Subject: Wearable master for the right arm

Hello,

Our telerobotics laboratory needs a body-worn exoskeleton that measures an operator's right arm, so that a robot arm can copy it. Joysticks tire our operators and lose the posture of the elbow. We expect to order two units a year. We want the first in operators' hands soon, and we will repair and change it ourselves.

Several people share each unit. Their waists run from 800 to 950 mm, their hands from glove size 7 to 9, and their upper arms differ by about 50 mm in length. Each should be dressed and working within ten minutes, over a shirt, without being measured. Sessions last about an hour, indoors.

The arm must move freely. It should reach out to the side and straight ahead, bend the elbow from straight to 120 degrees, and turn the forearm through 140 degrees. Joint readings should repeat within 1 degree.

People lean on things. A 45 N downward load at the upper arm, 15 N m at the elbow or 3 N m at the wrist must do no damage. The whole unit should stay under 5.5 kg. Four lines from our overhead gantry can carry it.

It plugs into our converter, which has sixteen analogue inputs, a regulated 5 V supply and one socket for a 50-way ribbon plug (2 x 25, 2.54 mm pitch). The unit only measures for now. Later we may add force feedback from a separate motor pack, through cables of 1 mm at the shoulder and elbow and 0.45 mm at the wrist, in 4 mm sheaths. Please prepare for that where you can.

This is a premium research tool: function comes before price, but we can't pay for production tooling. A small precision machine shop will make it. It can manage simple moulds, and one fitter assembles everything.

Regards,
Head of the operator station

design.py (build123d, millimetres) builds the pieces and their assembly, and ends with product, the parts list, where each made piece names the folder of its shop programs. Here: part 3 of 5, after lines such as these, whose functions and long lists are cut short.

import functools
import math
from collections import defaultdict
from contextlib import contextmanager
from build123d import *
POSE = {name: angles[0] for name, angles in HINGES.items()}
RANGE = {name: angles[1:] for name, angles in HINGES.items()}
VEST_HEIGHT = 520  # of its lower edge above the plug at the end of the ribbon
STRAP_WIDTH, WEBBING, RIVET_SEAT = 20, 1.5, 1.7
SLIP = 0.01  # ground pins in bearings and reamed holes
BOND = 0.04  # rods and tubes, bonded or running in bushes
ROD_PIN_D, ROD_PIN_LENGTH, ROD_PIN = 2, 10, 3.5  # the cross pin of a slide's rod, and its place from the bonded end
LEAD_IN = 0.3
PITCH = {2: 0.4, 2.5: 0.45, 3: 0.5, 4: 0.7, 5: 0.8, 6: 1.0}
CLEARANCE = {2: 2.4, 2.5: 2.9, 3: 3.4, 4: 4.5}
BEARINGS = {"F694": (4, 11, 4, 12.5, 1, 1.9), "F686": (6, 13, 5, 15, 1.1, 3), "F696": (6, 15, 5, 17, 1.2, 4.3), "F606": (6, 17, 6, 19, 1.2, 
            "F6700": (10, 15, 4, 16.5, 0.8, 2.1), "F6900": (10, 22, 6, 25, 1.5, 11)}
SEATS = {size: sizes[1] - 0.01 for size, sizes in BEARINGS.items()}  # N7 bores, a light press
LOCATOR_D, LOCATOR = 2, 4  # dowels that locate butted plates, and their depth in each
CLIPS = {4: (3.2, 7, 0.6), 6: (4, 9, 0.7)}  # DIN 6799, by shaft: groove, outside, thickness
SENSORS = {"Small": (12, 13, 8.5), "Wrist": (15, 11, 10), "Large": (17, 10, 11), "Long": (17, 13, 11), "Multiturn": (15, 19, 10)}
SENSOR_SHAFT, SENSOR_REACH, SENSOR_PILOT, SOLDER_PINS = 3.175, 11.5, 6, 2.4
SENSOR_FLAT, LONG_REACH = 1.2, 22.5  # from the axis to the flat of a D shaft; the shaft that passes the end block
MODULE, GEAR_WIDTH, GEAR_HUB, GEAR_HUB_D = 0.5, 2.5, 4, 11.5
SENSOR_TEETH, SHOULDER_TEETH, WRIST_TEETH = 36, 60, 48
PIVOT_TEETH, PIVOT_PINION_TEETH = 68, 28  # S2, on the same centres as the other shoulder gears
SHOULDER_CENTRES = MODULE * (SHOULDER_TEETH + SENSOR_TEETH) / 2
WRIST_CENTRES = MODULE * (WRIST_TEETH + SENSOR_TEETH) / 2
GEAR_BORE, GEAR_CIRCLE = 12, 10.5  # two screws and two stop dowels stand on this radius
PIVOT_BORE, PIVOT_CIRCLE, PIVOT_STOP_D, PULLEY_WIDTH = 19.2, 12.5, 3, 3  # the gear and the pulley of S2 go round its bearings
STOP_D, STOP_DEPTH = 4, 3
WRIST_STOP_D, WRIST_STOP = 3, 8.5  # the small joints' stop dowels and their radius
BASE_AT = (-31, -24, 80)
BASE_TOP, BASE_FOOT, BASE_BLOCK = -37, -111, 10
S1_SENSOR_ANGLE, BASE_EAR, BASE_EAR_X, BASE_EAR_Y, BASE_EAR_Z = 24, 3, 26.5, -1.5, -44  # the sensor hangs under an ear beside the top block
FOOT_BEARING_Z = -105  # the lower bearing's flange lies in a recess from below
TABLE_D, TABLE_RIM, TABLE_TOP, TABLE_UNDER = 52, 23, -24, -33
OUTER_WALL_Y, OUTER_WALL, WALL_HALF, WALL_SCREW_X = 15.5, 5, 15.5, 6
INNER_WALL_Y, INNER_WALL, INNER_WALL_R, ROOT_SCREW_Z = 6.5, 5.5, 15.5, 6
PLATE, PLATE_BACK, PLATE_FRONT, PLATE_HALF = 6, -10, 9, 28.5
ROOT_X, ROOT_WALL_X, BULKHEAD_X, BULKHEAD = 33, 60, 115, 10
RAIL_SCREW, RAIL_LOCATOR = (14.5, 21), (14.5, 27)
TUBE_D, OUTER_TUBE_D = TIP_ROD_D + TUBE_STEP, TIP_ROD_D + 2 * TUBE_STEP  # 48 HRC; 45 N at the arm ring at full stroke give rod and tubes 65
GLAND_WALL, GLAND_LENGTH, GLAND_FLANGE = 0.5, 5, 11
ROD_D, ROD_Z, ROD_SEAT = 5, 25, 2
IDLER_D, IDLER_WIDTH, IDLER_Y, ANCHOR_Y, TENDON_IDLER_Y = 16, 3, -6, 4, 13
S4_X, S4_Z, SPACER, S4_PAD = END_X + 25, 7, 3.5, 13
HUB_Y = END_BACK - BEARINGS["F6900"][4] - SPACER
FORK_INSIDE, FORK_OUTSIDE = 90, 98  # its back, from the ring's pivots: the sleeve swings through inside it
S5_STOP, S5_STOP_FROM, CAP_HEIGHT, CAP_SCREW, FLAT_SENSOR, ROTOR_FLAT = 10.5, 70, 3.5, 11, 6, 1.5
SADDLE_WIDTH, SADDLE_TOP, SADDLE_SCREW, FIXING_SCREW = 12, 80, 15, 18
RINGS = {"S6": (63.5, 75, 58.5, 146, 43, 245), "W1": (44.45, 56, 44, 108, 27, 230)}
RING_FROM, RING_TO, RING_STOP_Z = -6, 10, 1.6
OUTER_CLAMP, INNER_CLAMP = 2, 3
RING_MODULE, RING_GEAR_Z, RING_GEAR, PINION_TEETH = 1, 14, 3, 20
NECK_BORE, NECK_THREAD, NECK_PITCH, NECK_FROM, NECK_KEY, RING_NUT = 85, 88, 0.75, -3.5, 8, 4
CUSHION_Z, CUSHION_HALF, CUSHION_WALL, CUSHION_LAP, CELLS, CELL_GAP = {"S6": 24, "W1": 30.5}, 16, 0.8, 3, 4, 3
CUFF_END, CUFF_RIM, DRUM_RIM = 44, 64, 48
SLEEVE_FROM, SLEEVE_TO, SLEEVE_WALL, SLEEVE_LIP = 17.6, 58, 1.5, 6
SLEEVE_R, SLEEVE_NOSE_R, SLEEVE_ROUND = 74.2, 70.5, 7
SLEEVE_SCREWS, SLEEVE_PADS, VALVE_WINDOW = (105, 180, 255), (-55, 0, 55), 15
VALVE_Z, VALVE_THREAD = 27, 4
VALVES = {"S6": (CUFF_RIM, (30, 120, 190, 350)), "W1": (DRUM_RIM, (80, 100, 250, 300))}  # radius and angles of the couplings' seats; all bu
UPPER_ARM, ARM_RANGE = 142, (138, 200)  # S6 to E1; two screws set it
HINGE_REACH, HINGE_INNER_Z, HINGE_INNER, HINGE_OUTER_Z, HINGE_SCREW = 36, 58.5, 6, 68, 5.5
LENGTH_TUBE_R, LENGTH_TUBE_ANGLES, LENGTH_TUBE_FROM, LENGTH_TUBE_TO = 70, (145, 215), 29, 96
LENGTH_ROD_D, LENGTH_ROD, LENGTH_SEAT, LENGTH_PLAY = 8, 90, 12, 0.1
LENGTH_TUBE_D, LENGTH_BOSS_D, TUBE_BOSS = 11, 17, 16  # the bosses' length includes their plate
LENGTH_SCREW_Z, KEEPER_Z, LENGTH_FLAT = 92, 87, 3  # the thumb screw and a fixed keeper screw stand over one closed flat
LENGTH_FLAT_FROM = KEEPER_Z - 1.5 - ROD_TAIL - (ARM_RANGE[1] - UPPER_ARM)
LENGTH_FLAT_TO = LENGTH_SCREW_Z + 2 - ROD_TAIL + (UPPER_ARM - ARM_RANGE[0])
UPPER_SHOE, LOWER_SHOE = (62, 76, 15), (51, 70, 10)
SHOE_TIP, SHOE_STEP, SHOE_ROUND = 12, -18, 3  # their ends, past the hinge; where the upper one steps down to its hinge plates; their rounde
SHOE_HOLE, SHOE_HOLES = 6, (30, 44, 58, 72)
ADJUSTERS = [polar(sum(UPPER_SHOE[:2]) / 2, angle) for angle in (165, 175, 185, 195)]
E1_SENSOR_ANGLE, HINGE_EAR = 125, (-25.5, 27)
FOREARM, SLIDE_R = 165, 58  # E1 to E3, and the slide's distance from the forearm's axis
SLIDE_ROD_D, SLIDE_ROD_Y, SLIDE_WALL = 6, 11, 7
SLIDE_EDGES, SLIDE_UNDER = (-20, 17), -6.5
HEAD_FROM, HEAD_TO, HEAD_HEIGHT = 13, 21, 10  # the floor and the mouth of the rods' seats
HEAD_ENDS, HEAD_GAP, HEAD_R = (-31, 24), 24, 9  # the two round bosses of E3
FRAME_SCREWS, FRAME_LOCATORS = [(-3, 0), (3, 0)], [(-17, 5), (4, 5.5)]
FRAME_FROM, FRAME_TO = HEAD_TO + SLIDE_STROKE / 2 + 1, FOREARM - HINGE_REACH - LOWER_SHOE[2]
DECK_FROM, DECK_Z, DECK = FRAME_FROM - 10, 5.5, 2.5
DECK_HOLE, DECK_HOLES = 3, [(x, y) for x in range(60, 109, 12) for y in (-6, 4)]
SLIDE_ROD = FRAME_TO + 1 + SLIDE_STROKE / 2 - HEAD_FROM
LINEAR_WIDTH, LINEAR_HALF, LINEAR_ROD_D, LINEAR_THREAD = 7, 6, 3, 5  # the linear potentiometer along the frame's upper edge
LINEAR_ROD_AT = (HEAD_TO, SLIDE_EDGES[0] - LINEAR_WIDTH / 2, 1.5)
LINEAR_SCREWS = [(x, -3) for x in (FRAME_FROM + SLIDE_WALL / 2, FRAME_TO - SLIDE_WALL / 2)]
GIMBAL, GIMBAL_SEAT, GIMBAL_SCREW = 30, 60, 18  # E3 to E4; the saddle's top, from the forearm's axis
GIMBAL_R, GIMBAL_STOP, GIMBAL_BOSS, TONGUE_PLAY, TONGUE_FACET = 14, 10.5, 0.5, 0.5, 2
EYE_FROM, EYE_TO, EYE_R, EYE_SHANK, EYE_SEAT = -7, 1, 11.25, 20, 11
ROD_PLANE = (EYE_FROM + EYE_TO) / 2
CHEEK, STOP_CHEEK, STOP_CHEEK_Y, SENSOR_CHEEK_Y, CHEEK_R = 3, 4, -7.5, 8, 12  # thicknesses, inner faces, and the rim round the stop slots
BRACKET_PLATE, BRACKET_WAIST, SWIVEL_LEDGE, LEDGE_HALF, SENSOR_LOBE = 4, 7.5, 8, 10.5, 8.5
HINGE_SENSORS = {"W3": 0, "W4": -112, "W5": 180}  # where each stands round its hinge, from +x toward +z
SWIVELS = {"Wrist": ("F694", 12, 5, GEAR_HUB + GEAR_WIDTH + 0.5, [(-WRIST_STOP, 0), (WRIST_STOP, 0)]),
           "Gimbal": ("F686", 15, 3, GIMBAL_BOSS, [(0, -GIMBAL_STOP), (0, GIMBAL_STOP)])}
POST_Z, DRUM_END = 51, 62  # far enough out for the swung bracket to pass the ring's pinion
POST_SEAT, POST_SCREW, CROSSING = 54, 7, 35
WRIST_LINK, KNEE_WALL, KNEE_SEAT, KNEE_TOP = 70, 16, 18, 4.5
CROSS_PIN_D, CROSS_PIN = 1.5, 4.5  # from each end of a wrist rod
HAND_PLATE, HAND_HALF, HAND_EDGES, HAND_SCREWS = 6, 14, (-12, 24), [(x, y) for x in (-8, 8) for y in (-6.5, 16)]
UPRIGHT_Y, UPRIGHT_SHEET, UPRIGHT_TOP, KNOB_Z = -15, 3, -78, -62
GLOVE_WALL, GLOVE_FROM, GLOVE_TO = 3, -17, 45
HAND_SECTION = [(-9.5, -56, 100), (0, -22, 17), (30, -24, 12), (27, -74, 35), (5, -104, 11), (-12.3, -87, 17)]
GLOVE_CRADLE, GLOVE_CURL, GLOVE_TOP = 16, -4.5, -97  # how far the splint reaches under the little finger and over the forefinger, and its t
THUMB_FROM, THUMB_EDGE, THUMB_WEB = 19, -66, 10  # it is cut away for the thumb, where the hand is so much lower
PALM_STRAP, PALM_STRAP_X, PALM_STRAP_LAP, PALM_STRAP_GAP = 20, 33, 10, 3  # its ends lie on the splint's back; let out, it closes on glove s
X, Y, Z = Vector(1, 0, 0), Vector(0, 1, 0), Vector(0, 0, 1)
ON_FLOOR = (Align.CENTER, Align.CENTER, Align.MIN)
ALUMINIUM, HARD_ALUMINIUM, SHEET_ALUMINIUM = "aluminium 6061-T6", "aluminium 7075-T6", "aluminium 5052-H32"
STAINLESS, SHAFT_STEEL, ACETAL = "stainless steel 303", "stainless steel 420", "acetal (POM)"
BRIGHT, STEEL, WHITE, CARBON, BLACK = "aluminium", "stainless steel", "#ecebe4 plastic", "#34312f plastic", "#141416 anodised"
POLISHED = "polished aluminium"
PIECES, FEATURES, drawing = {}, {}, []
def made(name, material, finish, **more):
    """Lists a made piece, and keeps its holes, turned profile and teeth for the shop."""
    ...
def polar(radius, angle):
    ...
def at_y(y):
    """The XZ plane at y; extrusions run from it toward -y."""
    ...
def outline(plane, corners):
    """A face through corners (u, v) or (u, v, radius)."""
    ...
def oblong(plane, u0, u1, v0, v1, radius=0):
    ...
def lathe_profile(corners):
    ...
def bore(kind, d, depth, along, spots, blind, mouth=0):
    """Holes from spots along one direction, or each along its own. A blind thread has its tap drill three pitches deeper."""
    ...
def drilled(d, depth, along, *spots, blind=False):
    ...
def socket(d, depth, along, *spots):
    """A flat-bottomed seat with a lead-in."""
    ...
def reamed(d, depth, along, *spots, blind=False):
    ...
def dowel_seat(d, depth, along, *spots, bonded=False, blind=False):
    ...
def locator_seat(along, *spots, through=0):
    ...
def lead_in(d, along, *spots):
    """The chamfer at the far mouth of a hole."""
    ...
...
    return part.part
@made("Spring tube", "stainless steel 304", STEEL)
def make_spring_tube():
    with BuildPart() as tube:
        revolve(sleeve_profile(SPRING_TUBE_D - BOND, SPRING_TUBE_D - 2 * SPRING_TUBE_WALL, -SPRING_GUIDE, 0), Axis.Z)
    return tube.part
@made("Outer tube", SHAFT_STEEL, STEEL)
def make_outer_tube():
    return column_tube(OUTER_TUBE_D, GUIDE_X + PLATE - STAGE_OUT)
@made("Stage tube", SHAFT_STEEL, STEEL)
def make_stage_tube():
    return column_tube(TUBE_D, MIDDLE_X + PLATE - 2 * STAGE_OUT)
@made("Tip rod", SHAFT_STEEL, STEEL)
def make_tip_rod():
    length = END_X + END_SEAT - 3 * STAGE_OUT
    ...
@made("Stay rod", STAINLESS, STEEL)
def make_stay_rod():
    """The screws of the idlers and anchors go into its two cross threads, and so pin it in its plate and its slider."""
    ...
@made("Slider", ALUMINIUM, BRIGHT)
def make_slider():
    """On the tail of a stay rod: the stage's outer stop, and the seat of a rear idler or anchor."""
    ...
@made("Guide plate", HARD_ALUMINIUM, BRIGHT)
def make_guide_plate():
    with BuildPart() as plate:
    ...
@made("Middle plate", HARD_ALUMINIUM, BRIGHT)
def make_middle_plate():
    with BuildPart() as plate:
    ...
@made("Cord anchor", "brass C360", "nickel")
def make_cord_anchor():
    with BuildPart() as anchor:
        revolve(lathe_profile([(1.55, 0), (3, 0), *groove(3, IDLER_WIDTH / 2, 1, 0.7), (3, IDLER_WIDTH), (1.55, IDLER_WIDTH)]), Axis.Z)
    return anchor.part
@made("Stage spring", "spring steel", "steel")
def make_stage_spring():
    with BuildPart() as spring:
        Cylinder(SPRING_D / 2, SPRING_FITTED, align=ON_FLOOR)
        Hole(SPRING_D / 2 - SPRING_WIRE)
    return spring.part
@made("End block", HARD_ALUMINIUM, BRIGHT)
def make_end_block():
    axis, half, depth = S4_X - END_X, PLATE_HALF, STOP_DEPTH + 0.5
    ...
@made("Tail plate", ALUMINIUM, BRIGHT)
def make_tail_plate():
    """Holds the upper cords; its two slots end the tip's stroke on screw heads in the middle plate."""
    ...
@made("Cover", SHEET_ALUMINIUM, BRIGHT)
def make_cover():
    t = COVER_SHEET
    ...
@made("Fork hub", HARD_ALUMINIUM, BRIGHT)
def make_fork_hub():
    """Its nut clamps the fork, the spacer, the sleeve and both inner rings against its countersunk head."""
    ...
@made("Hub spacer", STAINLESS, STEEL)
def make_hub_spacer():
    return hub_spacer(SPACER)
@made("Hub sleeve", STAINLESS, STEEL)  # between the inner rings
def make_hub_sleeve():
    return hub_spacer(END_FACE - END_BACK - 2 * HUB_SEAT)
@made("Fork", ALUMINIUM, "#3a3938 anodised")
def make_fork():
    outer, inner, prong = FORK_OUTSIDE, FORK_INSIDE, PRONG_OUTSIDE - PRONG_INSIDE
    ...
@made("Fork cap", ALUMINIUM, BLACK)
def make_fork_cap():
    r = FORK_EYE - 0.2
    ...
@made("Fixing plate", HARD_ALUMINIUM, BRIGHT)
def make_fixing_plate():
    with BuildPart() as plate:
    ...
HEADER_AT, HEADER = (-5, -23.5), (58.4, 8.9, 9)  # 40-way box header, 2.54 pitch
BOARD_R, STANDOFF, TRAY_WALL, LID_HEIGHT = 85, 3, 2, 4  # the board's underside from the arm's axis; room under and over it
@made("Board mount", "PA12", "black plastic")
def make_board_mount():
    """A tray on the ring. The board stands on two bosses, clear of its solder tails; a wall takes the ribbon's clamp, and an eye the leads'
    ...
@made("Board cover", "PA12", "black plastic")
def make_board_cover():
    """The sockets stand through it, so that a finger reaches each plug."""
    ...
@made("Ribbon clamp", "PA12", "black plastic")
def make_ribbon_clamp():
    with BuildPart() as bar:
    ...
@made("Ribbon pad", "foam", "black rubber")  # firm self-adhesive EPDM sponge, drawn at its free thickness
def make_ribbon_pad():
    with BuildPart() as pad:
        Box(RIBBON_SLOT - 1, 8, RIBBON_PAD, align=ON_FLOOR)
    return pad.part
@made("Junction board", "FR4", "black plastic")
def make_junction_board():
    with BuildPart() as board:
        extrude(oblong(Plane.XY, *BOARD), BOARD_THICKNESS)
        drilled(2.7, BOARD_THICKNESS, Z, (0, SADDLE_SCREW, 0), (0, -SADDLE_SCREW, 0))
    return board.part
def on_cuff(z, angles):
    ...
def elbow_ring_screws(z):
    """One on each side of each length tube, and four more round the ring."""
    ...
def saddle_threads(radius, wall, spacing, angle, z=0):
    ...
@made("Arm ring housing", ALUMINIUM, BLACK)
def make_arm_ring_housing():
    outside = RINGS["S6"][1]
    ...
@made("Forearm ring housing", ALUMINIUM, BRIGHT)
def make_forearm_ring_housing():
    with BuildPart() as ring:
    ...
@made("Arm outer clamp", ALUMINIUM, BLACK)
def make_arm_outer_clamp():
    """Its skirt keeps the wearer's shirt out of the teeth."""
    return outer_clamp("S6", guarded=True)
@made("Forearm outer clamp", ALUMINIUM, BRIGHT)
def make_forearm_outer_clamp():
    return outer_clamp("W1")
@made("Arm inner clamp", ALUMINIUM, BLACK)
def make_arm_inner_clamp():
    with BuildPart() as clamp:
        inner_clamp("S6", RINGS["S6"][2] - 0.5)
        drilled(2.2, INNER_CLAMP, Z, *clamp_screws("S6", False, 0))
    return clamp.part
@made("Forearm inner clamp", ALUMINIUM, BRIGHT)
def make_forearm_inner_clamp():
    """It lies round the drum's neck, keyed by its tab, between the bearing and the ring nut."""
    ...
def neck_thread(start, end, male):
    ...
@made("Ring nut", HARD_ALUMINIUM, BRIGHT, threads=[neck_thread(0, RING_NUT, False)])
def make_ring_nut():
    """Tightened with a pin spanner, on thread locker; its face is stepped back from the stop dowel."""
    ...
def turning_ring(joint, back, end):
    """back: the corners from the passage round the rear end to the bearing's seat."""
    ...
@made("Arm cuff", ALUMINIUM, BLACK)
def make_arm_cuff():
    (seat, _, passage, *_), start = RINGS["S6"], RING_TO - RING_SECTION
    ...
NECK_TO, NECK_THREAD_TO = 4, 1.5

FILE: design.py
@made("Forearm drum", ALUMINIUM, BRIGHT, threads=[neck_thread(NECK_FROM, NECK_THREAD_TO, True)])
def make_forearm_drum():
    (seat, _, passage, *_), neck, r = RINGS["W1"], NECK_BORE / 2, NECK_THREAD / 2
    with BuildPart() as drum:
        turning_ring("W1", [(passage, RING_TO + passage - neck), (neck, RING_TO), (neck, NECK_FROM, LEAD_IN), (r, NECK_FROM, 0.5), (r, NECK_TO), (seat, NECK_TO + 0.8)], DRUM_END)
        drawing.append({"kind": "thread", "d": NECK_THREAD, "pitch": NECK_PITCH, "from": NECK_FROM, "to": NECK_THREAD_TO})
        extrude(oblong(Plane.XY.offset(NECK_TO), -NECK_KEY / 2, NECK_KEY / 2, 0, seat), NECK_FROM - NECK_TO, mode=Mode.SUBTRACT)
        saddle_threads(DRUM_RIM, 5, POST_SCREW, 90, POST_Z)
    return drum.part


def cushion_half(joint):
    """Two halves, bonded to each other and to the primed ring with silicone adhesive, close one air cell under each coupling.
    They meet on a flange that runs round the inside of each cell."""
    _, _, passage, _, inside, _ = RINGS[joint]
    rise, band = passage - inside, CUSHION_HALF + CUSHION_LAP

    def cells(inset, floor):
        with BuildPart(mode=Mode.PRIVATE) as ring:
            with BuildSketch(Plane.XZ), Locations((passage, 0)):
                Ellipse(rise - inset, CUSHION_HALF - inset)
                with Locations((0, floor)):
                    Rectangle(rise + 1, band, align=(Align.MAX, Align.MIN), mode=Mode.INTERSECT)
            revolve(axis=Axis.Z)
            with PolarLocations(passage, CELLS):
                Box(passage, CELL_GAP + 2 * inset, 2 * band, mode=Mode.SUBTRACT)
        return ring.part

    with BuildPart() as half:
        Cylinder(passage, band, align=ON_FLOOR)
        Hole(passage - CUSHION_WALL)
        add(cells(0, 0))
        add(cells(CUSHION_WALL, CUSHION_WALL), mode=Mode.SUBTRACT)
        add(cells(CUSHION_LAP, 0), mode=Mode.SUBTRACT)
    return half.part


@made("Arm cushion half", "silicone", "black rubber")
def make_arm_cushion_half():
    return cushion_half("S6")


@made("Forearm cushion half", "silicone", "#b9bab0 rubber")
def make_forearm_cushion_half():
    return cushion_half("W1")


# ================================================================ elbow
LENGTH_TUBES = [polar(LENGTH_TUBE_R, angle) for angle in LENGTH_TUBE_ANGLES]
E1_SENSOR = Plane((*polar(SHOULDER_CENTRES, E1_SENSOR_ANGLE), OUTER_WALL), X, Z)


@made("Elbow ring", HARD_ALUMINIUM, BLACK)
def make_elbow_ring():
    with BuildPart() as ring:
        with BuildSketch() as shape:
            Circle(CUFF_RIM + 0.2)
            with Locations(LENGTH_TUBES):
                Circle(LENGTH_BOSS_D / 2)
            fillet([v for v in shape.vertices() if abs(Vector(v).length - CUFF_RIM - 0.2) < 0.01 and v.X < 0], 6)
            Circle(RINGS["S6"][2], mode=Mode.SUBTRACT)
        extrude(amount=PLATE)
        with Locations(LENGTH_TUBES):
            Cylinder(LENGTH_BOSS_D / 2 - 1, TUBE_BOSS, align=ON_FLOOR)
        reamed(LENGTH_TUBE_D, TUBE_BOSS, -Z, *((x, y, TUBE_BOSS) for x, y in LENGTH_TUBES))
        drilled(2.2, PLATE, -Z, *elbow_ring_screws(PLATE))
        tapped(2, PLATE, -Z, *on_cuff(PLATE, SLEEVE_SCREWS))
    return ring.part


@made("Arm sleeve", "PA12", "#141416 plastic")
def make_arm_sleeve():
    """A smooth shell over cuff and elbow ring. It turns with them, and its rear edge runs inside the skirt round the teeth."""
    passage, t, seat = RINGS["S6"][2], SLEEVE_WALL, CUFF_END + PLATE
    with BuildPart() as sleeve:
        revolve(outline(Plane.XZ, [(SLEEVE_R, SLEEVE_FROM), (SLEEVE_NOSE_R, SLEEVE_TO, SLEEVE_ROUND), (passage, SLEEVE_TO, 2), (passage, SLEEVE_TO - SLEEVE_LIP),
                                   (passage + t, SLEEVE_TO - SLEEVE_LIP), (passage + t, SLEEVE_TO - t), (SLEEVE_NOSE_R - t, SLEEVE_TO - t, SLEEVE_ROUND - t),
                                   (SLEEVE_R - t, SLEEVE_FROM)]), Axis.Z)
        for angle in (*SLEEVE_SCREWS, *SLEEVE_PADS):
            revolve(oblong(Plane.XZ.rotated((0, 0, angle - 3)), passage + 0.3, CUFF_RIM, seat, SLEEVE_TO - 1), Axis.Z, 6)
        with Locations(LENGTH_TUBES):
            Cylinder(LENGTH_BOSS_D / 2 + 0.5, SLEEVE_TO, align=ON_FLOOR, mode=Mode.SUBTRACT)
        for out in map(radial, VALVES["S6"][1]):
            add(Solid.make_cylinder(VALVE_WINDOW / 2, SLEEVE_R, Plane(Z * (VALVE_Z + 1), z_dir=out)), mode=Mode.SUBTRACT)
        countersunk(2, SLEEVE_TO - seat, -Z, *on_cuff(SLEEVE_TO, SLEEVE_SCREWS))
    return sleeve.part


@made("Length tube", ALUMINIUM, BRIGHT)
def make_length_tube():
    r, seat, shoulder, collar = (LENGTH_ROD_D + LENGTH_PLAY) / 2, (LENGTH_TUBE_D - BOND) / 2, CUFF_END + TUBE_BOSS, KEEPER_Z - 4
    with BuildPart() as tube:
        revolve(lathe_profile([(r, LENGTH_TUBE_FROM), (seat, LENGTH_TUBE_FROM, LEAD_IN), (seat, shoulder), (6.5, shoulder), (6.5, collar), (8, collar),
                               (8, LENGTH_TUBE_TO, 0.5), (r, LENGTH_TUBE_TO, LEAD_IN)]), Axis.Z)
        tapped(3, 8, -X, (8, 0, LENGTH_SCREW_Z), (8, 0, KEEPER_Z))
    return tube.part


@made("Length rod", HARD_ALUMINIUM, BRIGHT)
def make_length_rod():
    with BuildPart() as part:
        rod(LENGTH_ROD_D, LENGTH_ROD, 3, ends=(1,))
        extrude(oblong(Plane.XZ, LENGTH_FLAT, LENGTH_ROD_D, LENGTH_FLAT_FROM, LENGTH_FLAT_TO), LENGTH_ROD_D, both=True, mode=Mode.SUBTRACT)
    return part.part


def horseshoe(inside, outside, ears=()):
    """A half ring across x that opens toward +y."""
    with BuildSketch(Plane.YZ) as shape:
        Circle(outside)
        Rectangle(outside, 2 * outside, align=(Align.MIN, Align.CENTER))
        for ear in ears:
            with Locations(ear):
                Circle(LENGTH_BOSS_D / 2)
            fillet([v for v in shape.vertices() if abs(Vector(v).length - outside) < 0.01 and (Vector(v) - Vector(ear)).length < LENGTH_BOSS_D / 2 + 0.01], 6)
        Circle(inside, mode=Mode.SUBTRACT)
        Rectangle(outside, 2 * inside, align=(Align.MIN, Align.CENTER), mode=Mode.SUBTRACT)
        with Locations((SHOE_TIP, 0)):
            Rectangle(outside, 2 * outside, align=(Align.MIN, Align.CENTER), mode=Mode.SUBTRACT)
        fillet(shape.vertices().group_by(Axis.X)[-1], SHOE_ROUND + 0.5)
    return shape.sketch


def round_edges(shoe):
    """The last feature of a horseshoe: the outlines of its two faces are rounded."""
    back, *_, front = shoe.faces().filter_by(Axis.X).sort_by(Axis.X)
    drawing.append({"kind": "rounded", "before": shoe.part})
    fillet(back.outer_wire().edges() + front.outer_wire().edges(), SHOE_ROUND)


def hinge_screws(x, height):
    return [(x, y * HINGE_SCREW, z * height) for y in (-1, 1) for z in (-1, 1)]


@made("Upper horseshoe", ALUMINIUM, POLISHED)
def make_upper_horseshoe():
    (inside, outside, depth), height = UPPER_SHOE, HINGE_OUTER_Z + OUTER_WALL / 2
    with BuildPart() as shoe:
        extrude(horseshoe(inside, outside, LENGTH_TUBES), depth, dir=X)
        extrude(oblong(Plane.YZ.offset(PLATE), SHOE_STEP, outside, -2 * outside, 2 * outside), depth, mode=Mode.SUBTRACT)
        socket(LENGTH_ROD_D, LENGTH_SEAT, X, *((0, y, z) for y, z in LENGTH_TUBES))
        drilled(CLEARANCE[3], depth, -X, *((depth, y, z) for y, z in LENGTH_TUBES))
        drilled(CLEARANCE[2.5], PLATE, X, *hinge_screws(0, height))
        locator_seat(-X, *on_line(PLATE, -height, height), through=PLATE)
        tapped(6, depth, X, *((0, y, z) for y, z in ADJUSTERS))  # the elbow's tendon preload unit
        round_edges(shoe)
    return shoe.part


def behind_slide(spots):
    """Spots of the slide's cross-section, on the lower horseshoe's outer face."""
    return [(LOWER_SHOE[2], -SLIDE_R - z, -y) for y, z in spots]


@made("Lower horseshoe", ALUMINIUM, POLISHED)
def make_lower_horseshoe():
    (inside, outside, depth), height = LOWER_SHOE, HINGE_INNER_Z + HINGE_INNER / 2
    with BuildPart() as shoe:
        extrude(horseshoe(inside, outside), depth, dir=X)
        lightening = [(depth, *polar((inside + outside) / 2, 180 + side * angle)) for angle in SHOE_HOLES for side in (-1, 1)]
        bore("drilled", SHOE_HOLE, depth, -X, lightening, False, SHOE_HOLE + 3)
        drilled(9.5, depth, -X, *behind_slide([(-SLIDE_ROD_Y, 0), (SLIDE_ROD_Y, 0)]))
        drilled(CLEARANCE[3], depth, -X, *hinge_screws(depth, height), *behind_slide(FRAME_SCREWS))
        locator_seat(X, *on_line(0, -height, height))
        locator_seat(-X, *behind_slide(FRAME_LOCATORS))
        round_edges(shoe)
    return shoe.part


def outer_hinge_plate(start, end, edge=((14, 14, 13.5),)):
    extrude(outline(Plane.XY, [(-HINGE_REACH, -14, 1), (14, -14, 13.5), *edge, (-HINGE_REACH, 14, 1)]), OUTER_WALL)
    reamed(6, OUTER_WALL, Z, (0, 0, 0))
    twin_grooves(Plane.XY, start, end, STOP_DEPTH, Z)
    tapped(2.5, 6.8, X, *((-HINGE_REACH, side * HINGE_SCREW, OUTER_WALL / 2) for side in (-1, 1)), blind=True)
    locator_seat(X, (-HINGE_REACH, 0, OUTER_WALL / 2))


@made("Elbow sensor plate", HARD_ALUMINIUM, BRIGHT)
def make_elbow_sensor_plate():
    x, y = HINGE_EAR
    with BuildPart() as plate:
        outer_hinge_plate(-RANGE["E1"][1], -RANGE["E1"][0], [(14, y, 20), (x, y, 5), (x, 14, 3.5)])
        sensor_seat("Small", E1_SENSOR, OUTER_WALL)
    return plate.part


@made("Elbow outer plate", HARD_ALUMINIUM, BRIGHT)
def make_elbow_outer_plate():
    with BuildPart() as plate:
        outer_hinge_plate(*RANGE["E1"])
    return plate.part


@made("Elbow inner plate", HARD_ALUMINIUM, BRIGHT)
def make_elbow_inner_plate():
    with BuildPart() as plate:
        side = [(HINGE_REACH, 9.5, 0), (15, 9.5, 6), (6, 14, 6), (-14, 14, 13.5)]
        bearing_wall(side + [(x, -y, r) for x, y, r in side[::-1]], HINGE_REACH, HINGE_SCREW, HINGE_INNER, GEAR_CIRCLE, STOP_D)
        reamed(SEATS["F686"], HINGE_INNER, Z, (0, 0, 0))
    return plate.part


def slide_spots(x):
    return [(x, side * SLIDE_ROD_Y, 0) for side in (-1, 1)]


@made("Slide frame", ALUMINIUM, "#5a5b5e anodised")
def make_slide_frame():
    """A perforated deck over two walls, which hold the rods' bushes."""
    edge = SLIDE_EDGES[0]
    with BuildPart() as frame:
        extrude(outline(Plane.XY.offset(DECK_Z), [*((DECK_FROM, y, 5) for y in SLIDE_EDGES), *((FRAME_TO, y) for y in SLIDE_EDGES[::-1])]), DECK)
        for x in (FRAME_FROM, FRAME_TO - SLIDE_WALL):
            extrude(oblong(Plane.XY.offset(SLIDE_UNDER), x, x + SLIDE_WALL, *SLIDE_EDGES), DECK_Z - SLIDE_UNDER)
        reamed(SLIDE_ROD_D + 2, FRAME_TO - FRAME_FROM, -X, *slide_spots(FRAME_TO))
        lead_in(SLIDE_ROD_D + 2, X, *slide_spots(FRAME_FROM))
        tapped(3, SLIDE_WALL, -X, *((FRAME_TO, y, z) for y, z in FRAME_SCREWS))
        locator_seat(-X, *((FRAME_TO, y, z) for y, z in FRAME_LOCATORS))
        tapped(2, 3.7, Y, *((x, edge, z) for x, z in LINEAR_SCREWS), blind=True)
        bore("drilled", DECK_HOLE, DECK, -Z, [(x, y, DECK_Z + DECK) for x, y in DECK_HOLES], False, DECK_HOLE + 1)
    return frame.part


GIMBAL_EARS = [(side * CAP_SCREW, 0) for side in (-1, 1)]
# At each end of E3, a facet on the tongue's tail lies on the floor between the head's bosses.
TONGUE_FLOOR = polar(HEAD_R, RANGE["E3"][1])[0] + polar(HEAD_R - TONGUE_FACET, RANGE["E3"][1])[1]


@made("Slide head", HARD_ALUMINIUM, BRIGHT)
def make_slide_head():
    """A fork with two round bosses. The lower one carries the sensor of E3 over its sunk bearing."""
    (top, bottom), half = HEAD_ENDS, HEAD_GAP / 2
    with BuildPart() as head:
        for end, length, lug in ((half, half - top, False), (bottom, bottom - half, True)):
            with BuildSketch(at_y(end)) as shape:
                Circle(HEAD_R)
                Rectangle(HEAD_TO, HEAD_HEIGHT, align=(Align.MIN, Align.CENTER))
                if lug:
                    SlotCenterToCenter(2 * CAP_SCREW, 6)
                fillet([v for v in shape.vertices() if abs(Vector(v).length - HEAD_R) < 0.01], 3.2)
            extrude(amount=length)
        extrude(oblong(at_y(half), -HEAD_TO, TONGUE_FLOOR, -HEAD_TO, HEAD_TO), HEAD_GAP, mode=Mode.SUBTRACT)
        add(Solid.make_cylinder(BEARINGS["F686"][3] / 2 + 0.2, CAP_HEIGHT, at_y(bottom)), mode=Mode.SUBTRACT)
        reamed(SEATS["F686"], bottom - top, Y, (0, top, 0))
        lead_in(SEATS["F686"], -Y, (0, bottom - CAP_HEIGHT, 0))
        tapped(2, 4, -Y, *((x, bottom, z) for x, z in GIMBAL_EARS), blind=True)
        socket(SLIDE_ROD_D, HEAD_TO - HEAD_FROM, -X, *slide_spots(HEAD_TO))
        drilled(ROD_PIN_D, HEAD_HEIGHT, -Z, *((x, y, HEAD_HEIGHT / 2) for x, y, _ in slide_spots(HEAD_FROM + ROD_PIN)))
        tapped(LINEAR_ROD_D, LINEAR_THREAD + 1, -X, LINEAR_ROD_AT, blind=True)
    return head.part


@made("Slide rod", SHAFT_STEEL, STEEL)
def make_slide_rod():
    with BuildPart() as part:
        rod(SLIDE_ROD_D, SLIDE_ROD, 4, ends=(1,))
        drilled(ROD_PIN_D, SLIDE_ROD_D, -Y, (0, SLIDE_ROD_D / 2, ROD_PIN))
    return part.part


# Where the hub of each kind of swivel stands in its link.
HUBS = {"Gimbal": Pos(-GIMBAL, 0, GIMBAL_SEAT - SLIDE_R + hub_foot("Gimbal")), "Wrist": Pos(0, 0, hub_foot("Wrist") - CROSSING)}


def swivel_bore(kind, swing, slot):
    """The bearings' seat of a swivel about z, and the grooves for its stop dowels."""
    (size, length, *_, (_, (x, y))), plane = SWIVELS[kind], Plane(HUBS[kind])
    middle = math.degrees(math.atan2(y, x))
    twin_grooves(plane, middle - swing, middle + swing, slot, Z, math.hypot(x, y), WRIST_STOP_D)
    reamed(SEATS[size], length, Z, plane.origin)
    lead_in(SEATS[size], -Z, plane.origin + Z * length)


@made("Gimbal link", HARD_ALUMINIUM, BRIGHT)
def make_gimbal_link():
    """The tongue of E3, cranked out to the round hub of E4. Two pads on the hub carry its sensor."""
    r, half, hub, length = HEAD_R, HEAD_GAP / 2 - TONGUE_PLAY, Plane(HUBS["Gimbal"]), SWIVELS["Gimbal"][1]
    under, flat, gap = hub.origin.Z, r - TONGUE_FACET, BEARINGS["F686"][3] / 2 + 0.3
    facet = r - TONGUE_FACET * math.tan(math.radians(RANGE["E3"][1]))
    with BuildPart() as link:
        extrude(outline(Plane.XZ, [(facet, -r), (r, -flat), (r, flat), (facet, r), (0, r, 6), (-12, under + length, 6), (-GIMBAL, under + length), (-GIMBAL, under),
                                   (-r, under, 3.5), (-r, -r, 7)]), half, both=True)
        with BuildSketch(hub):
            Circle(GIMBAL_R)
        extrude(amount=length + CAP_HEIGHT)
        extrude(oblong(hub.offset(length), -gap, gap, -GIMBAL, GIMBAL), CAP_HEIGHT, mode=Mode.SUBTRACT)
        swivel_bore("Gimbal", RANGE["E4"][1], STOP_DEPTH)
        tapped(2, 4, -Z, *(hub.offset(length + CAP_HEIGHT).from_local_coords(ear) for ear in GIMBAL_EARS), blind=True)
        reamed(6, 2 * half, Y, (0, -half, 0))
        tapped(3, r, Z, (0, 0, -r))
    return link.part


def post_saddle(kind, radius, top, screw, width, boss=0):
    """Carries a swivel's post and stop dowels on a ring about z; the post's head lies under it. A boss bears on the bearing's inner ring."""
    size, _, grip, *_, dowels = SWIVELS[kind]
    d = BEARINGS[size][0]
    extrude(oblong(Plane.XY, -screw - 4.5, screw + 4.5, radius / 2, top), width / 2, both=True)
    if boss:
        add(Solid.make_cylinder(0.7 * d, boss, at_y(top + boss)))
    add(Solid.make_cylinder(radius, 2 * width, Plane.XY.offset(-width)), mode=Mode.SUBTRACT)
    reamed(d, top + boss - radius + 0.5, -Y, (0, top + boss, 0))
    drilled(d + 2.5, top - radius - grip, Y, (0, radius, 0), blind=True)
    dowel_seat(WRIST_STOP_D, top - radius + 2, -Y, *((y, top, x) for x, y in dowels))


@made("Gimbal saddle", HARD_ALUMINIUM, BRIGHT)
def make_gimbal_saddle():
    with BuildPart() as block:
        post_saddle("Gimbal", RINGS["W1"][1], GIMBAL_SEAT, GIMBAL_SCREW, SADDLE_WIDTH, GIMBAL_BOSS)
        countersunk(2.5, 8.5, -Y, (GIMBAL_SCREW, GIMBAL_SEAT, 0), (-GIMBAL_SCREW, GIMBAL_SEAT, 0))
    return block.part


# ================================================================ wrist
@made("Wrist saddle", HARD_ALUMINIUM, BRIGHT)
def make_wrist_saddle():
    with BuildPart() as block:
        post_saddle("Wrist", DRUM_RIM, POST_SEAT, POST_SCREW, 2 * SADDLE_WIDTH)
        drilled(CLEARANCE[2.5], 9.5, -Y, (POST_SCREW, POST_SEAT, 0), (-POST_SCREW, POST_SEAT, 0))
    return block.part


def clevis_sensor(joint):
    """Where the sensor of a clevis hinge stands: on the outside of its cheek, with its ears toward the hinge."""
    (x, z), (u, w) = polar(WRIST_CENTRES, HINGE_SENSORS[joint]), polar(1, HINGE_SENSORS[joint] + 90)
    return Plane((x, SENSOR_CHEEK_Y + CHEEK, z), (u, 0, w), Y)


SWIVEL_SENSOR = Plane(HUBS["Wrist"] * Pos(0, WRIST_CENTRES, SWIVEL_LEDGE))


def cheeks(joint, stem, start, end):
    """The two round cheeks of a clevis hinge about y, on a stem: one has the two stop slots, the other a lobe for the sensor."""
    angle, neck = HINGE_SENSORS[joint], outline(Plane.XY, stem)
    lobe, tangent = Vector(polar(WRIST_CENTRES, angle)), math.degrees(math.acos((CHEEK_R - SENSOR_LOBE) / WRIST_CENTRES))
    flanks = [[Vector(polar(CHEEK_R, angle + side * tangent)), lobe + Vector(polar(SENSOR_LOBE, angle + side * tangent))][::-side] for side in (-1, 1)]
    for y, thickness in ((STOP_CHEEK_Y, STOP_CHEEK), (SENSOR_CHEEK_Y + CHEEK, CHEEK)):
        with BuildSketch(at_y(y)) as shape:
            Circle(CHEEK_R)
            if y > 0:
                Polygon(*flanks[0], *flanks[1], align=None)
                with Locations(lobe):
                    Circle(SENSOR_LOBE)
            add(neck)
            fillet([v for v in shape.vertices() if neck.outer_wire().distance_to(v) < 0.01 < min(map(v.distance_to, neck.vertices()))], 3.2)
        extrude(shape.sketch, thickness, dir=-Y)
    twin_grooves(at_y(STOP_CHEEK_Y), start, end, STOP_CHEEK, -Y, WRIST_STOP, WRIST_STOP_D)
    reamed(SEATS["F694"], CLEVIS_SPAN - 2, -Y, (0, SENSOR_CHEEK_Y + CHEEK, 0))
    lead_in(SEATS["F694"], Y, (0, STOP_CHEEK_Y - STOP_CHEEK, 0))
    sensor_seat("Wrist", clevis_sensor(joint), CHEEK)


def crossed_bracket(joint, start, end):
    """Carries two crossed axes: a thin plate with the swivel's stops, a ledge for its sensor, and a waist that parts into the cheeks."""
    r, hub, near, far = CHEEK_R, Plane(HUBS["Wrist"]), STOP_CHEEK_Y - STOP_CHEEK, SENSOR_CHEEK_Y + CHEEK
    foot, length, tip = hub.origin.Z, SWIVELS["Wrist"][1], WRIST_CENTRES + SENSOR_LOBE - 0.5
    with BuildPart() as bracket:
        side = [(r, foot, 0), (r, foot + BRACKET_PLATE, 0), (BRACKET_WAIST, foot + BRACKET_PLATE, 3.2), (BRACKET_WAIST, foot + length, 0)]
        extrude(outline(at_y(far), side + [(-x, z, radius) for x, z, radius in side[::-1]]), far - near)
        extrude(outline(hub, [(-r, near, 4), (r, near, 4), (r, far), (-r, far)]), length, mode=Mode.INTERSECT)
        extrude(outline(hub.offset(SWIVEL_LEDGE), [(-LEDGE_HALF, far), (LEDGE_HALF, far), (BRACKET_WAIST, tip, 8), (-BRACKET_WAIST, tip, 8)]), BRACKET_PLATE - SWIVEL_LEDGE)
        cheeks(joint, [(-BRACKET_WAIST, foot + length), (BRACKET_WAIST, foot + length), (BRACKET_WAIST, 0), (-BRACKET_WAIST, 0)], start, end)
        swivel_bore("Wrist", RANGE["W2"][1], 2.5)
        sensor_seat("Wrist", SWIVEL_SENSOR, SWIVEL_LEDGE - BRACKET_PLATE)
    return bracket.part


@made("Drum bracket", HARD_ALUMINIUM, BRIGHT)
def make_drum_bracket():
    return crossed_bracket("W3", 180 - RANGE["W3"][1], 180 - RANGE["W3"][0])


@made("Hand bracket", HARD_ALUMINIUM, BRIGHT)
def make_hand_bracket():
    return crossed_bracket("W5", *RANGE["W5"])


@made("Knee", HARD_ALUMINIUM, BRIGHT)
def make_knee():
    """A flat yoke that spreads from the rod's seat to the two cheeks."""
    back, near, far = KNEE_WALL + 10, STOP_CHEEK_Y - STOP_CHEEK, SENSOR_CHEEK_Y + CHEEK
    with BuildPart() as knee:
        extrude(outline(Plane.XY, [(-KNEE_WALL, near), (-KNEE_WALL, far), (-KNEE_WALL - 5, far, 2), (-back, ROD_PLANE + KNEE_TOP, 2), (-back, ROD_PLANE - KNEE_TOP, 2),
                                   (-KNEE_WALL - 5, near, 2)]), KNEE_TOP, both=True)
        cheeks("W4", [(-KNEE_WALL - 4, -KNEE_TOP), (0, -KNEE_TOP), (0, KNEE_TOP), (-KNEE_WALL - 4, KNEE_TOP)], *RANGE["W4"])
        socket(ROD_D, back - KNEE_SEAT, X, (-back, ROD_PLANE, 0))
        drilled(CROSS_PIN_D, 2 * KNEE_TOP, -Z, (-KNEE_SEAT - CROSS_PIN, ROD_PLANE, KNEE_TOP))
    return knee.part


@made("Rod eye", HARD_ALUMINIUM, BRIGHT)
def make_rod_eye():
    """The tongue of a clevis hinge about y, with its shank along +x."""
    with BuildPart() as part:
        with BuildSketch(at_y(EYE_TO)) as shape:
            Circle(EYE_R)
            Rectangle(EYE_SHANK, ROD_D + 4, align=(Align.MIN, Align.CENTER))
            fillet([v for v in shape.vertices() if 0 < v.X < EYE_R], 4.5)
        extrude(amount=EYE_TO - EYE_FROM)
        reamed(4, EYE_TO - EYE_FROM, Y, (0, EYE_FROM, 0))
        dowel_seat(WRIST_STOP_D, EYE_TO - EYE_FROM, Y, (WRIST_STOP, EYE_FROM, 0), (-WRIST_STOP, EYE_FROM, 0), bonded=True)
        tapped(3, EYE_R, Z, (0, ROD_PLANE, -EYE_R))
        socket(ROD_D, EYE_SHANK - EYE_SEAT, -X, (EYE_SHANK, ROD_PLANE, 0))
        drilled(CROSS_PIN_D, ROD_D + 4, -Z, (EYE_SEAT + CROSS_PIN, ROD_PLANE, ROD_D / 2 + 2))
    return part.part


def wrist_rod(length):
    """Bonded and cross-pinned at both ends."""
    rod(ROD_D, length)
    drilled(CROSS_PIN_D, ROD_D, -X, (ROD_D / 2, 0, CROSS_PIN), (ROD_D / 2, 0, length - CROSS_PIN))


@made("Drum rod", HARD_ALUMINIUM, BLACK)
def make_drum_rod():
    with BuildPart() as part:
        wrist_rod(WRIST_LINK - EYE_SEAT - KNEE_SEAT)
    return part.part


@made("Hand rod", HARD_ALUMINIUM, BLACK)
def make_hand_rod():
    with BuildPart() as part:
        wrist_rod(WRIST_LINK - 2 * EYE_SEAT)
    return part.part


@made("Hand plate", HARD_ALUMINIUM, BRIGHT)
def make_hand_plate():
    with BuildPart() as plate:
        extrude(oblong(Plane.XY, -HAND_HALF, HAND_HALF, *HAND_EDGES, 1), -HAND_PLATE)
        reamed(4, HAND_PLATE, -Z, (0, 0, 0))
        drilled(6.5, HAND_PLATE - SWIVELS["Wrist"][2], Z, (0, 0, -HAND_PLATE), blind=True)
        dowel_seat(WRIST_STOP_D, HAND_PLATE, -Z, *stop_dowels(0, WRIST_STOP))
        tapped(2.5, HAND_PLATE, -Z, (0, POST_SCREW, 0), (0, -POST_SCREW, 0))
        tapped(3, HAND_PLATE, Z, *((x, y, -HAND_PLATE) for x, y in HAND_SCREWS))
    return plate.part


KNOB_SLOT = 16  # sets the glove's height


@made("Glove upright", SHEET_ALUMINIUM, BRIGHT)
def make_glove_upright():
    t, floor, end = UPRIGHT_SHEET, -HAND_PLATE, HAND_EDGES[1]
    with BuildPart() as upright:
        corners = [(end, floor), (UPRIGHT_Y - t, floor, 2 * t + 1), (UPRIGHT_Y - t, UPRIGHT_TOP), (UPRIGHT_Y, UPRIGHT_TOP), (UPRIGHT_Y, floor - t, t + 1), (end, floor - t)]
        extrude(outline(Plane.YZ, corners), HAND_HALF, both=True)
        with BuildSketch(at_y(UPRIGHT_Y)), Locations((0, KNOB_Z)):
            SlotCenterToCenter(KNOB_SLOT, CLEARANCE[4], rotation=90)
        extrude(amount=t, mode=Mode.SUBTRACT)
        countersunk(3, t, Z, *((x, y, floor - t) for x, y in HAND_SCREWS))
    return upright.part


def round_hand(by):
    """The corners of the hand's section, moved outward."""
    points = [Vector(y, z) for y, z, _ in HAND_SECTION]
    normals = [Z.cross(b - a).normalized() for a, b in zip(points, points[1:] + points[:1])]
    moved = [point + (before + after) * (by / (1 + before.dot(after))) for point, before, after in zip(points, normals[-1:] + normals, normals)]
    return [(point.X, point.Y, radius + by) for point, (*_, radius) in zip(moved, HAND_SECTION)]


@made("Glove", "PA12", "#ded9cf plastic")
def make_glove():
    """A splint that follows the back of the hand and curls round both its edges, open on the palm side. Two lips on its pad grip the edges of the upright."""
    lip, front, back = HAND_HALF + 0.15, Plane.YZ.offset(GLOVE_FROM), UPRIGHT_Y - 2.5
    with BuildPart() as glove:
        extrude(outline(front, round_hand(GLOVE_WALL)), GLOVE_TO - GLOVE_FROM)
        extrude(oblong(at_y(0), -lip - 2.5, lip + 2.5, KNOB_Z - 10, KNOB_Z + 12, 2), -back)
        extrude(outline(front, HAND_SECTION), GLOVE_TO - GLOVE_FROM, mode=Mode.SUBTRACT)
        extrude(outline(Plane.XY, [(GLOVE_FROM, back), (GLOVE_TO, back), (GLOVE_TO, GLOVE_CRADLE, 8), (GLOVE_FROM, GLOVE_CRADLE, 12)]), 2 * GLOVE_TOP, mode=Mode.INTERSECT)
        edge = [(GLOVE_FROM, 0), (GLOVE_FROM, GLOVE_TOP, 8), (THUMB_FROM - 3, GLOVE_TOP, 10), (THUMB_FROM, THUMB_EDGE, 4), (GLOVE_TO, THUMB_EDGE, 4), (GLOVE_TO, 0)]
        extrude(outline(Plane.XZ, edge), -back, both=True, mode=Mode.INTERSECT)
        extrude(oblong(front, GLOVE_CURL, GLOVE_CRADLE, 2 * GLOVE_TOP, KNOB_Z), GLOVE_TO - GLOVE_FROM, mode=Mode.SUBTRACT)
        extrude(oblong(at_y(UPRIGHT_Y), -lip, lip, GLOVE_TOP, 0), UPRIGHT_SHEET, mode=Mode.SUBTRACT)
        drilled(5, 6, Y, (0, UPRIGHT_Y, KNOB_Z))
    return glove.part

def palm_line():
    """From the splint's back, under the little finger, across the palm, and between thumb and forefinger to the back again."""
    back, *corners = round_hand(GLOVE_WALL + WEBBING / 2)
    down, up = ((Vector(corner[:2]) - Vector(back[:2])).normalized() for corner in (corners[0], corners[-1]))
    corners[-2:] = [(y - up.X * THUMB_WEB, z - up.Y * THUMB_WEB, radius) for y, z, radius in corners[-2:]]
    last, first = (Vector(back[:2]) + down * (PALM_STRAP_LAP + gap) for gap in (0, PALM_STRAP_GAP))
    return [(first.X, first.Y), *corners, back, (last.X, last.Y)]


@made("Palm strap", "fabric", "#cfcac4 fabric")  # soft loop tape
def make_palm_strap():
    with BuildPart() as part:
        band(palm_line(), PALM_STRAP)
    return part.part


# ================================================================ the chain of links
VEST = Pos(0, 0, VEST_HEIGHT)
BASE = VEST * PAD_PLACE * Pos(BASE_AT)
TURRET = BASE * Rot(0, 0, 180 + POSE["S1"])
LINK = TURRET * Rot(0, -POSE["S2"], 0)  # x along the telescope, y away from the chest
FORK = LINK * Pos(S4_X, HUB_Y - FORK_OUTSIDE, S4_Z) * Rot(0, POSE["S4"], 0)
ALONG_X = Plane.YZ.location  # lays a round piece's z along a link's x
RING = FORK * Rot(0, 0, POSE["S5"]) * ALONG_X
CUFF = RING * Rot(0, 0, POSE["S6"])
UPPER = CUFF * ALONG_X.inverse() * Pos(UPPER_ARM, 0, 0)  # at the elbow, z along its axis
LOWER = UPPER * Rot(0, 0, POSE["E1"])
SLIDE = LOWER * Pos(FOREARM, -SLIDE_R, 0) * Rot(90, 0, 180)  # x back to the elbow, z away from the forearm
GIMBAL_LINK = SLIDE * Rot(0, POSE["E3"], 0)
GIMBAL_POST = GIMBAL_LINK * Pos(-GIMBAL, 0, GIMBAL_SEAT - SLIDE_R) * Rot(0, 0, POSE["E4"])
FOREARM_RING = GIMBAL_POST * Pos(0, 0, -GIMBAL_SEAT) * Rot(0, 0, 180) * ALONG_X
DRUM = FOREARM_RING * Rot(0, 0, POSE["W1"])
DRUM_POST = DRUM * ALONG_X.inverse() * Pos(POST_Z, 0, POST_SEAT) * Rot(0, 0, 180)
DRUM_BRACKET = DRUM_POST * Pos(0, 0, CROSSING) * Rot(0, 0, POSE["W2"])
DRUM_ROD = DRUM_BRACKET * Rot(0, POSE["W3"] - 180, 0)
KNEE = DRUM_ROD * Pos(WRIST_LINK, 0, 0)
HAND_ROD = KNEE * Rot(0, -POSE["W4"], 0)
HAND_EYE = HAND_ROD * Pos(WRIST_LINK, 0, 0) * Rot(0, 180, 0)
HAND_BRACKET = HAND_EYE * Rot(0, POSE["W5"], 0)
HAND = HAND_BRACKET * Pos(0, 0, -CROSSING) * Rot(0, 0, POSE["W6"])
JUNCTION = RING * Plane((-BOARD_R, 0, 0), Z, -X).location
HARNESS_PLUG = Pos(-112, 165, HEADER[1] / 2 - 0.6) * Rot(0, 0, 55) * Rot(90, 0, 0)
CHEST_PLUG = VEST * Pos(-11.5, -49, 67) * Rot(0, 22, 0)

# ================================================================ putting it together
PLACES, PLACE, BODY, SENSOR_PINS, HOOK_EYES = defaultdict(list), {}, {}, {}, {}
JOINS, JOINTS, STOPS, COUPLES, FLOWS, STEPS = [], [], [], [], [], [[]]
# Where the rest of the arm stands while a joint runs through its range, so that it clears the vest and itself.
AFTER = {"S1": {"S3": 40}, "S2": {"S1": 15, "S3": 30}, "S4": {"E1": 45}, "E1": {"S6": -72}, "W3": {"W4": 80}, "W4": {"W3": 82, "W5": 82}, "W5": {"W4": 80}}
LOADS = [{"on": "Arm cuff-1", "newtons": 45, "way": [0, 0, -1]}, {"joint": "E1", "newton_metres": 15}, {"joint": "W4", "newton_metres": 3}]
SHOW = [{"S1": 46, "S2": 37, "S3": -7, "S4": 36, "S5": 27, "S6": -10, "E1": 15, "E2": -10, "E3": 0, "W3": 40, "W4": 80, "W5": 42},
        {"E4": -8, "W1": 145, "W2": -10, "W3": 55, "W4": 99, "W5": 57, "W6": -22},
        {"S1": 15, "S2": 21, "S3": 22, "S4": 26, "S5": 10, "S6": 30, "E1": 100, "E2": 10, "E3": 12, "E4": 6, "W1": 45, "W2": 35, "W3": 61, "W4": 109, "W5": 61, "W6": 20},
        {**POSE, "S3": 0, "E2": 0}]


def spot(frame, *point):
    return [round(v, 4) for v in (frame * Pos(*point)).position]


def heading(frame, way):
    return [round(v, 7) for v in (frame * Pos(way)).position - frame.position]


def facing(frame, point, way, x_dir=None):
    return frame * Plane(origin=point, x_dir=x_dir, z_dir=way).location


def copy(piece, body, place):
    PLACES[piece].append(place)
    name = f"{piece}-{len(PLACES[piece])}"
    PLACE[name], BODY[name] = place, body
    return name


def step(names, frame, way=Z, travel=25, then=None):
    if then:
        STEPS[-1].append({"put": names, "path": [heading(frame, way * travel), heading(frame, then)]})
    else:
        STEPS[-1].append({"put": names, "from": heading(frame, way), "travel": travel} if STEPS[-1] else {"put": names})


def put(piece, body, place, way=Z, travel=25, then=None, **joined):
    """Adds one copy, which comes from a direction in its own coordinates."""
    name = copy(piece, body, place)
    step([name], place, way, travel, then)
    JOINS.extend([name, other, how] for how, others in joined.items() for other in ([others] if isinstance(others, str) else others))
    return name


@contextmanager
def group(name, frame, way, travel=30):
    """What is put inside is built aside, and then goes on as one."""
    STEPS.append([])
    yield
    steps = STEPS.pop()
    STEPS[-1].append({"group": name, "steps": steps})
    step([f"@{name}"], frame, way, travel)


def buy(piece, bought, finish=STEEL, **more):
    PIECES[piece] = {"bought": bought, "finish": finish, **more}
    return piece


def thread(m, start, end, male=True):
    return {"male": male, "d": m, "pitch": PITCH[m], "from": list(start), "to": list(end)}


SCREWS = {"Cap": "ISO4762", "Sunk": "ISO10642", "Button": "ISO7380", "Pan": "ISO7045", "Set": "ISO4026"}


def screws(kind, m, length, body, frame, way, *points, then=None, finish=STEEL):
    # Screws in metal, and the hub nut, go in with medium thread locker
    piece = buy(f"{kind} screw M{m}x{length}", f"{SCREWS[kind]} M{m}x{length}", finish)
    names = [copy(piece, body, facing(frame, point, way)) for point in points]
    step(names, frame, way, length + (12 if kind == "Set" else 2), then)
    return names


def set_screw(m, length, body, frame, way, centre, shaft):
    return screws("Set", m, length, body, frame, way, Vector(centre) + way * (shaft / 2 + length))


def dowel(d, length, holder, frame, point, way, back=False, bonded=False):
    piece = buy(f"Dowel {d}x{length}", f"hardened dowel pin {d} x {length}, ISO 8734 m6", "steel", material="bearing steel 100Cr6")
    return put(piece, BODY[holder], facing(frame, point, way), -Z if back else Z, length + 2, **{"glue" if bonded else "press": holder})


def locators(holder, way, *points):
    for point in points:
        dowel(LOCATOR_D, 2 * LOCATOR, holder, PLACE[holder], Vector(point) - way * LOCATOR, way, bonded=True)


def rod_pin(holder, point, way):
    put(buy("Rod pin", f"coiled spring pin {ROD_PIN_D} x {ROD_PIN_LENGTH}, ISO 8748", grams=0.2), BODY[holder], facing(PLACE[holder], Vector(point) - way * ROD_PIN_LENGTH / 2, way), Z, 20, press=holder)


def clip(shaft, body, place):
    return put(buy(f"Clip {shaft}", f"DIN6799 {CLIPS[shaft][0]}"), body, place, -X, 7)


def bearing(size, housing, shaft_body, place):
    d, outside, width, _, _, grams = BEARINGS[size]
    bought = f"flanged ball bearing {size}ZZ {d} x {outside} x {width}"
    outer = copy(buy(f"{size} outer ring", bought, grams=0.7 * grams), BODY[housing], place)
    inner = copy(buy(f"{size} inner ring", bought, grams=0.3 * grams), shaft_body, place)
    step([outer, inner], place, Z, width + 2)
    JOINS.append([outer, housing, "press"])
    return inner


def hinge(name, on, moves, frame, axis, stop):
    ends = [end - POSE[name] for end in RANGE[name]]
    JOINTS.append({"name": name, "type": "hinge", "on": on, "moves": moves, "at": spot(frame, 0, 0, 0), "axis": heading(frame, axis), "range": ends, "holds_by": "hand", **after(name)})
    STOPS.extend({"joint": name, "at": end, "between": stop} for end in ends)


def slide(name, on, moves, frame, ends, stops, holds_by="hand"):
    JOINTS.append({"name": name, "type": "slide", "on": on, "moves": moves, "at": spot(frame, 0, 0, 0), "axis": heading(frame, X), "range": ends, "holds_by": holds_by, **after(name)})
    STOPS.extend({"joint": name, "at": end, "between": stop} for end, stop in zip(ends, stops))


def from_pose(angles):
    return {joint: value - POSE.get(joint, 0) for joint, value in angles.items()}


def after(name):
    return {"after": from_pose(AFTER[name])} if name in AFTER else {}


def spinner(name, on, place):
    JOINTS.append({"name": name, "type": "hinge", "on": on, "moves": name, "at": spot(place, 0, 0, 0), "axis": heading(place, Z)})


def sensor(joint, size, body, seat, shaft_body, turn):
    d, length, _ = SENSORS[size]
    reach = LONG_REACH if size == "Long" else SENSOR_REACH
    bought = f"precision potentiometer {d} mm 10k, D shaft {reach} long, " + ("five turns" if size == "Multiturn" else "conductive plastic, 340 degrees")
    case = copy(buy(f"{size} sensor", bought, "#2a2a2c plastic" if size in ("Small", "Multiturn") else BRIGHT, grams=d - 6), body, seat)
    shaft = copy(buy(f"{size} sensor shaft", bought, grams=1.2), shaft_body, seat * Rot(0, 0, turn))
    step([case, shaft], seat, Z, reach + 2)
    screws("Cap" if size == "Small" else "Pan", 2, OUTER_CLAMP + 1 if size == "Multiturn" else 4, body, seat, Z, *((*ear, 1) for ear in sensor_ears(size)))
    SENSOR_PINS[joint] = body, seat * Pos(0, 0, length + 1.5)


def geared_sensor(joint, size, body, seat, gear, teeth, gap, flipped=False, own=SENSOR_TEETH, slid=False, screw_side=180):
    """A potentiometer beside an axis. Its gear's teeth begin a gap below its seat, with the hub beyond them unless flipped.
    A gear that is slid goes into mesh from the side, before the potentiometer.
    The wiper is at mid-track when the shaft's flat faces away from the mesh."""
    name, width = f"{joint} sensor", RING_GEAR if own == PINION_TEETH else GEAR_WIDTH
    mate = Plane(seat.inverse() * PLACE[gear])
    toward = math.degrees(math.atan2(mate.origin.Y, mate.origin.X))
    lead = (math.degrees(math.atan2(mate.x_dir.Y, mate.x_dir.X)) - toward - 180) * teeth % 360
    turn = toward + screw_side + (180 - lead) / own
    place = seat * Pos(0, 0, -gap - width * flipped) * Rot(0, 0, turn) * Rot(0 if flipped else 180, 0, 0)
    wheel = copy({SENSOR_TEETH: "Sensor gear", PIVOT_PINION_TEETH: "Pivot pinion", PINION_TEETH: "Ring pinion"}[own], name, place)
    if slid:
        step([wheel], seat * Rot(0, 0, toward), -X)
    sensor(joint, size, body, seat, name, turn)
    if not slid:
        step([wheel], seat, -Z, 12)
    set_screw(2, 4, name, place, X, (0, 0, width + GEAR_HUB / 2), SENSOR_SHAFT - SLIP)
    spinner(name, body, seat)
    COUPLES.append({"follows": name, "drive": joint, "ratio": teeth / own, "between": [wheel, gear]})


def flat_sensor(joint, piece, finish, body, seat, shaft_body, screw=4, turn=0):
    """A hollow-shaft potentiometer on the axis itself."""
    bought = "hollow-shaft potentiometer 17 mm 10k, conductive plastic, 340 degrees" + ", metal case" * (finish == BRIGHT)
    rotor = copy(buy(f"{piece} rotor", bought, WHITE, grams=0.2), shaft_body, seat * Rot(0, 0, turn))
    step([copy(buy(piece, bought, finish, grams=4), body, seat), rotor], seat)
    screws("Pan", 2, screw, body, seat, Z, (CAP_SCREW, 0, 1), (-CAP_SCREW, 0, 1))
    SENSOR_PINS[joint] = body, seat * Pos(0, 0, FLAT_SENSOR + 1.5)


def wheel_on(piece, body, place, width, circle=GEAR_CIRCLE):
    name = put(piece, body, place, Z, 40)
    screws("Sunk", 2, 6, body, place, Z, *gear_screws(width, circle))
    return name


def idler_on(piece, name, body, place):
    put(piece, name, place * Pos(0, 0, 0.1), Z, 8)
    put(buy("Idler screw", "low-head shoulder screw 4 x 3, M3", threads=[thread(3, (0, 0, 0), (0, 0, -5))]), body, place, Z, 10)
    spinner(name, body, place)


def anchor_on(body, place, length, count=1):
    for k in range(count):
        put("Cord anchor", body, place * Pos(0, 0, k * IDLER_WIDTH), Z, 8)
    screws("Button", 3, length, body, place, Z, (0, 0, count * IDLER_WIDTH))


def fit_bearing_wall(piece, body, place, length, thickness, circle, stop_d):
    """A plate with its dowels; gives the plate and a stop dowel."""
    wall = put(piece, body, place)
    pins = [dowel(stop_d, 12, wall, place, point, Z) for point in stop_dowels(0, circle)]
    locators(wall, X, (length, 0, thickness / 2))
    return wall, pins[0]


def gland_piece(d):
    return buy(f"Gland {d:g}", f"flanged dry bush {d:g} x {d + 2 * GLAND_WALL:g} x {GLAND_LENGTH + GLAND_WALL}, flange {GLAND_FLANGE}, PTFE-lined, friction 0.1", grams=d / 10)


def gland(d, holder, frame, point):
    return put(gland_piece(d), BODY[holder], facing(frame, point, X), Z, 10, press=holder)


def fit_turret():
    base = put("Base", "vest", BASE)
    bearing("F6700", base, "turret", BASE * Pos(0, 0, BASE_TOP))
    bearing("F696", base, "turret", facing(BASE, (0, 0, FOOT_BEARING_Z), -Z))
    with group("turret", BASE, Z, 85):
        put("Cross shaft", "turret", facing(TURRET, (0, 0, 0), Y))
        for side, wheel in ((-1, "Pivot pulley"), (1, "Pivot gear")):
            with group(f"inner wall with {wheel.lower()}", LINK, Y * side):
                place = facing(LINK, (0, side * INNER_WALL_Y, 0), Y * side, X)
                wall, pin = fit_bearing_wall("Inner wall", "link root", place, ROOT_X, INNER_WALL, PIVOT_CIRCLE, PIVOT_STOP_D)
                bearing("F606", wall, "turret", place * Pos(0, 0, COLLAR))
                gear = wheel_on(wheel, "link root", place * Pos(0, 0, INNER_WALL), PULLEY_WIDTH, PIVOT_CIRCLE)
        root = LINK * Pos(ROOT_X, 0, 0)
        with group("root block", LINK, X):
            block = put("Root block", "link root", root)
            for point in columns(ROOT_WALL_X + GLAND_LENGTH):
                gland(OUTER_TUBE_D, block, LINK, point)
            locators(block, X, *on_rails(BULKHEAD_X - ROOT_X, RAIL_LOCATOR))
            put("Guide rod", "link root", root * ALONG_X, Z, 90, glue=block)
        for point in on_walls(PLATE, -ROOT_SCREW_Z, ROOT_SCREW_Z):
            screws("Cap", 3, 12, "link root", root, X, point, then=Y * math.copysign(25, point[1]))
        with group("front wall", TURRET, Y):
            front = put("Front wall", "turret", TURRET)
            geared_sensor("S2", "Large", "turret", TURRET * S2_SENSOR.location, gear, PIVOT_TEETH, OUTER_WALL + 0.5, own=PIVOT_PINION_TEETH)
        put("Rear wall", "turret", TURRET * Rot(0, 0, 180), Y)
        for side in (-1, 1):
            screws("Sunk", 3, 10, "turret", TURRET, Y * side, (0, side * (OUTER_WALL_Y + OUTER_WALL), 0))
        hinge("S2", "turret", "link root", TURRET, -Y, [pin, front])
        with group("round plate", TURRET, -Z):
            table = put("Round plate", "turret", TURRET)
            pins = [dowel(STOP_D, 16, table, TURRET, point, -Z) for point in stop_dowels(TABLE_TOP)]
            locators(table, Z, *WALL_FEET)
            gear = wheel_on("Shoulder gear", "turret", facing(TURRET, (0, 0, TABLE_UNDER), -Z, X), GEAR_WIDTH)
            put("Base shaft", "turret", TURRET, Z, 85, press=table)
        screws("Sunk", 2.5, 14, "turret", TURRET, -Z, *WALL_SCREWS)
    screws("Button", 4, 6, "turret", TURRET, -Z, (0, 0, FOOT_BEARING_Z - BEARINGS["F696"][4]))
    geared_sensor("S1", "Small", "vest", BASE * S1_SENSOR.location, gear, SHOULDER_TEETH, TABLE_UNDER - GEAR_WIDTH - BASE_EAR_Z, flipped=True, slid=True)
    hinge("S1", "vest", "turret", BASE * Pos(0, 0, BASE_TOP), Z, [pins[0], base])
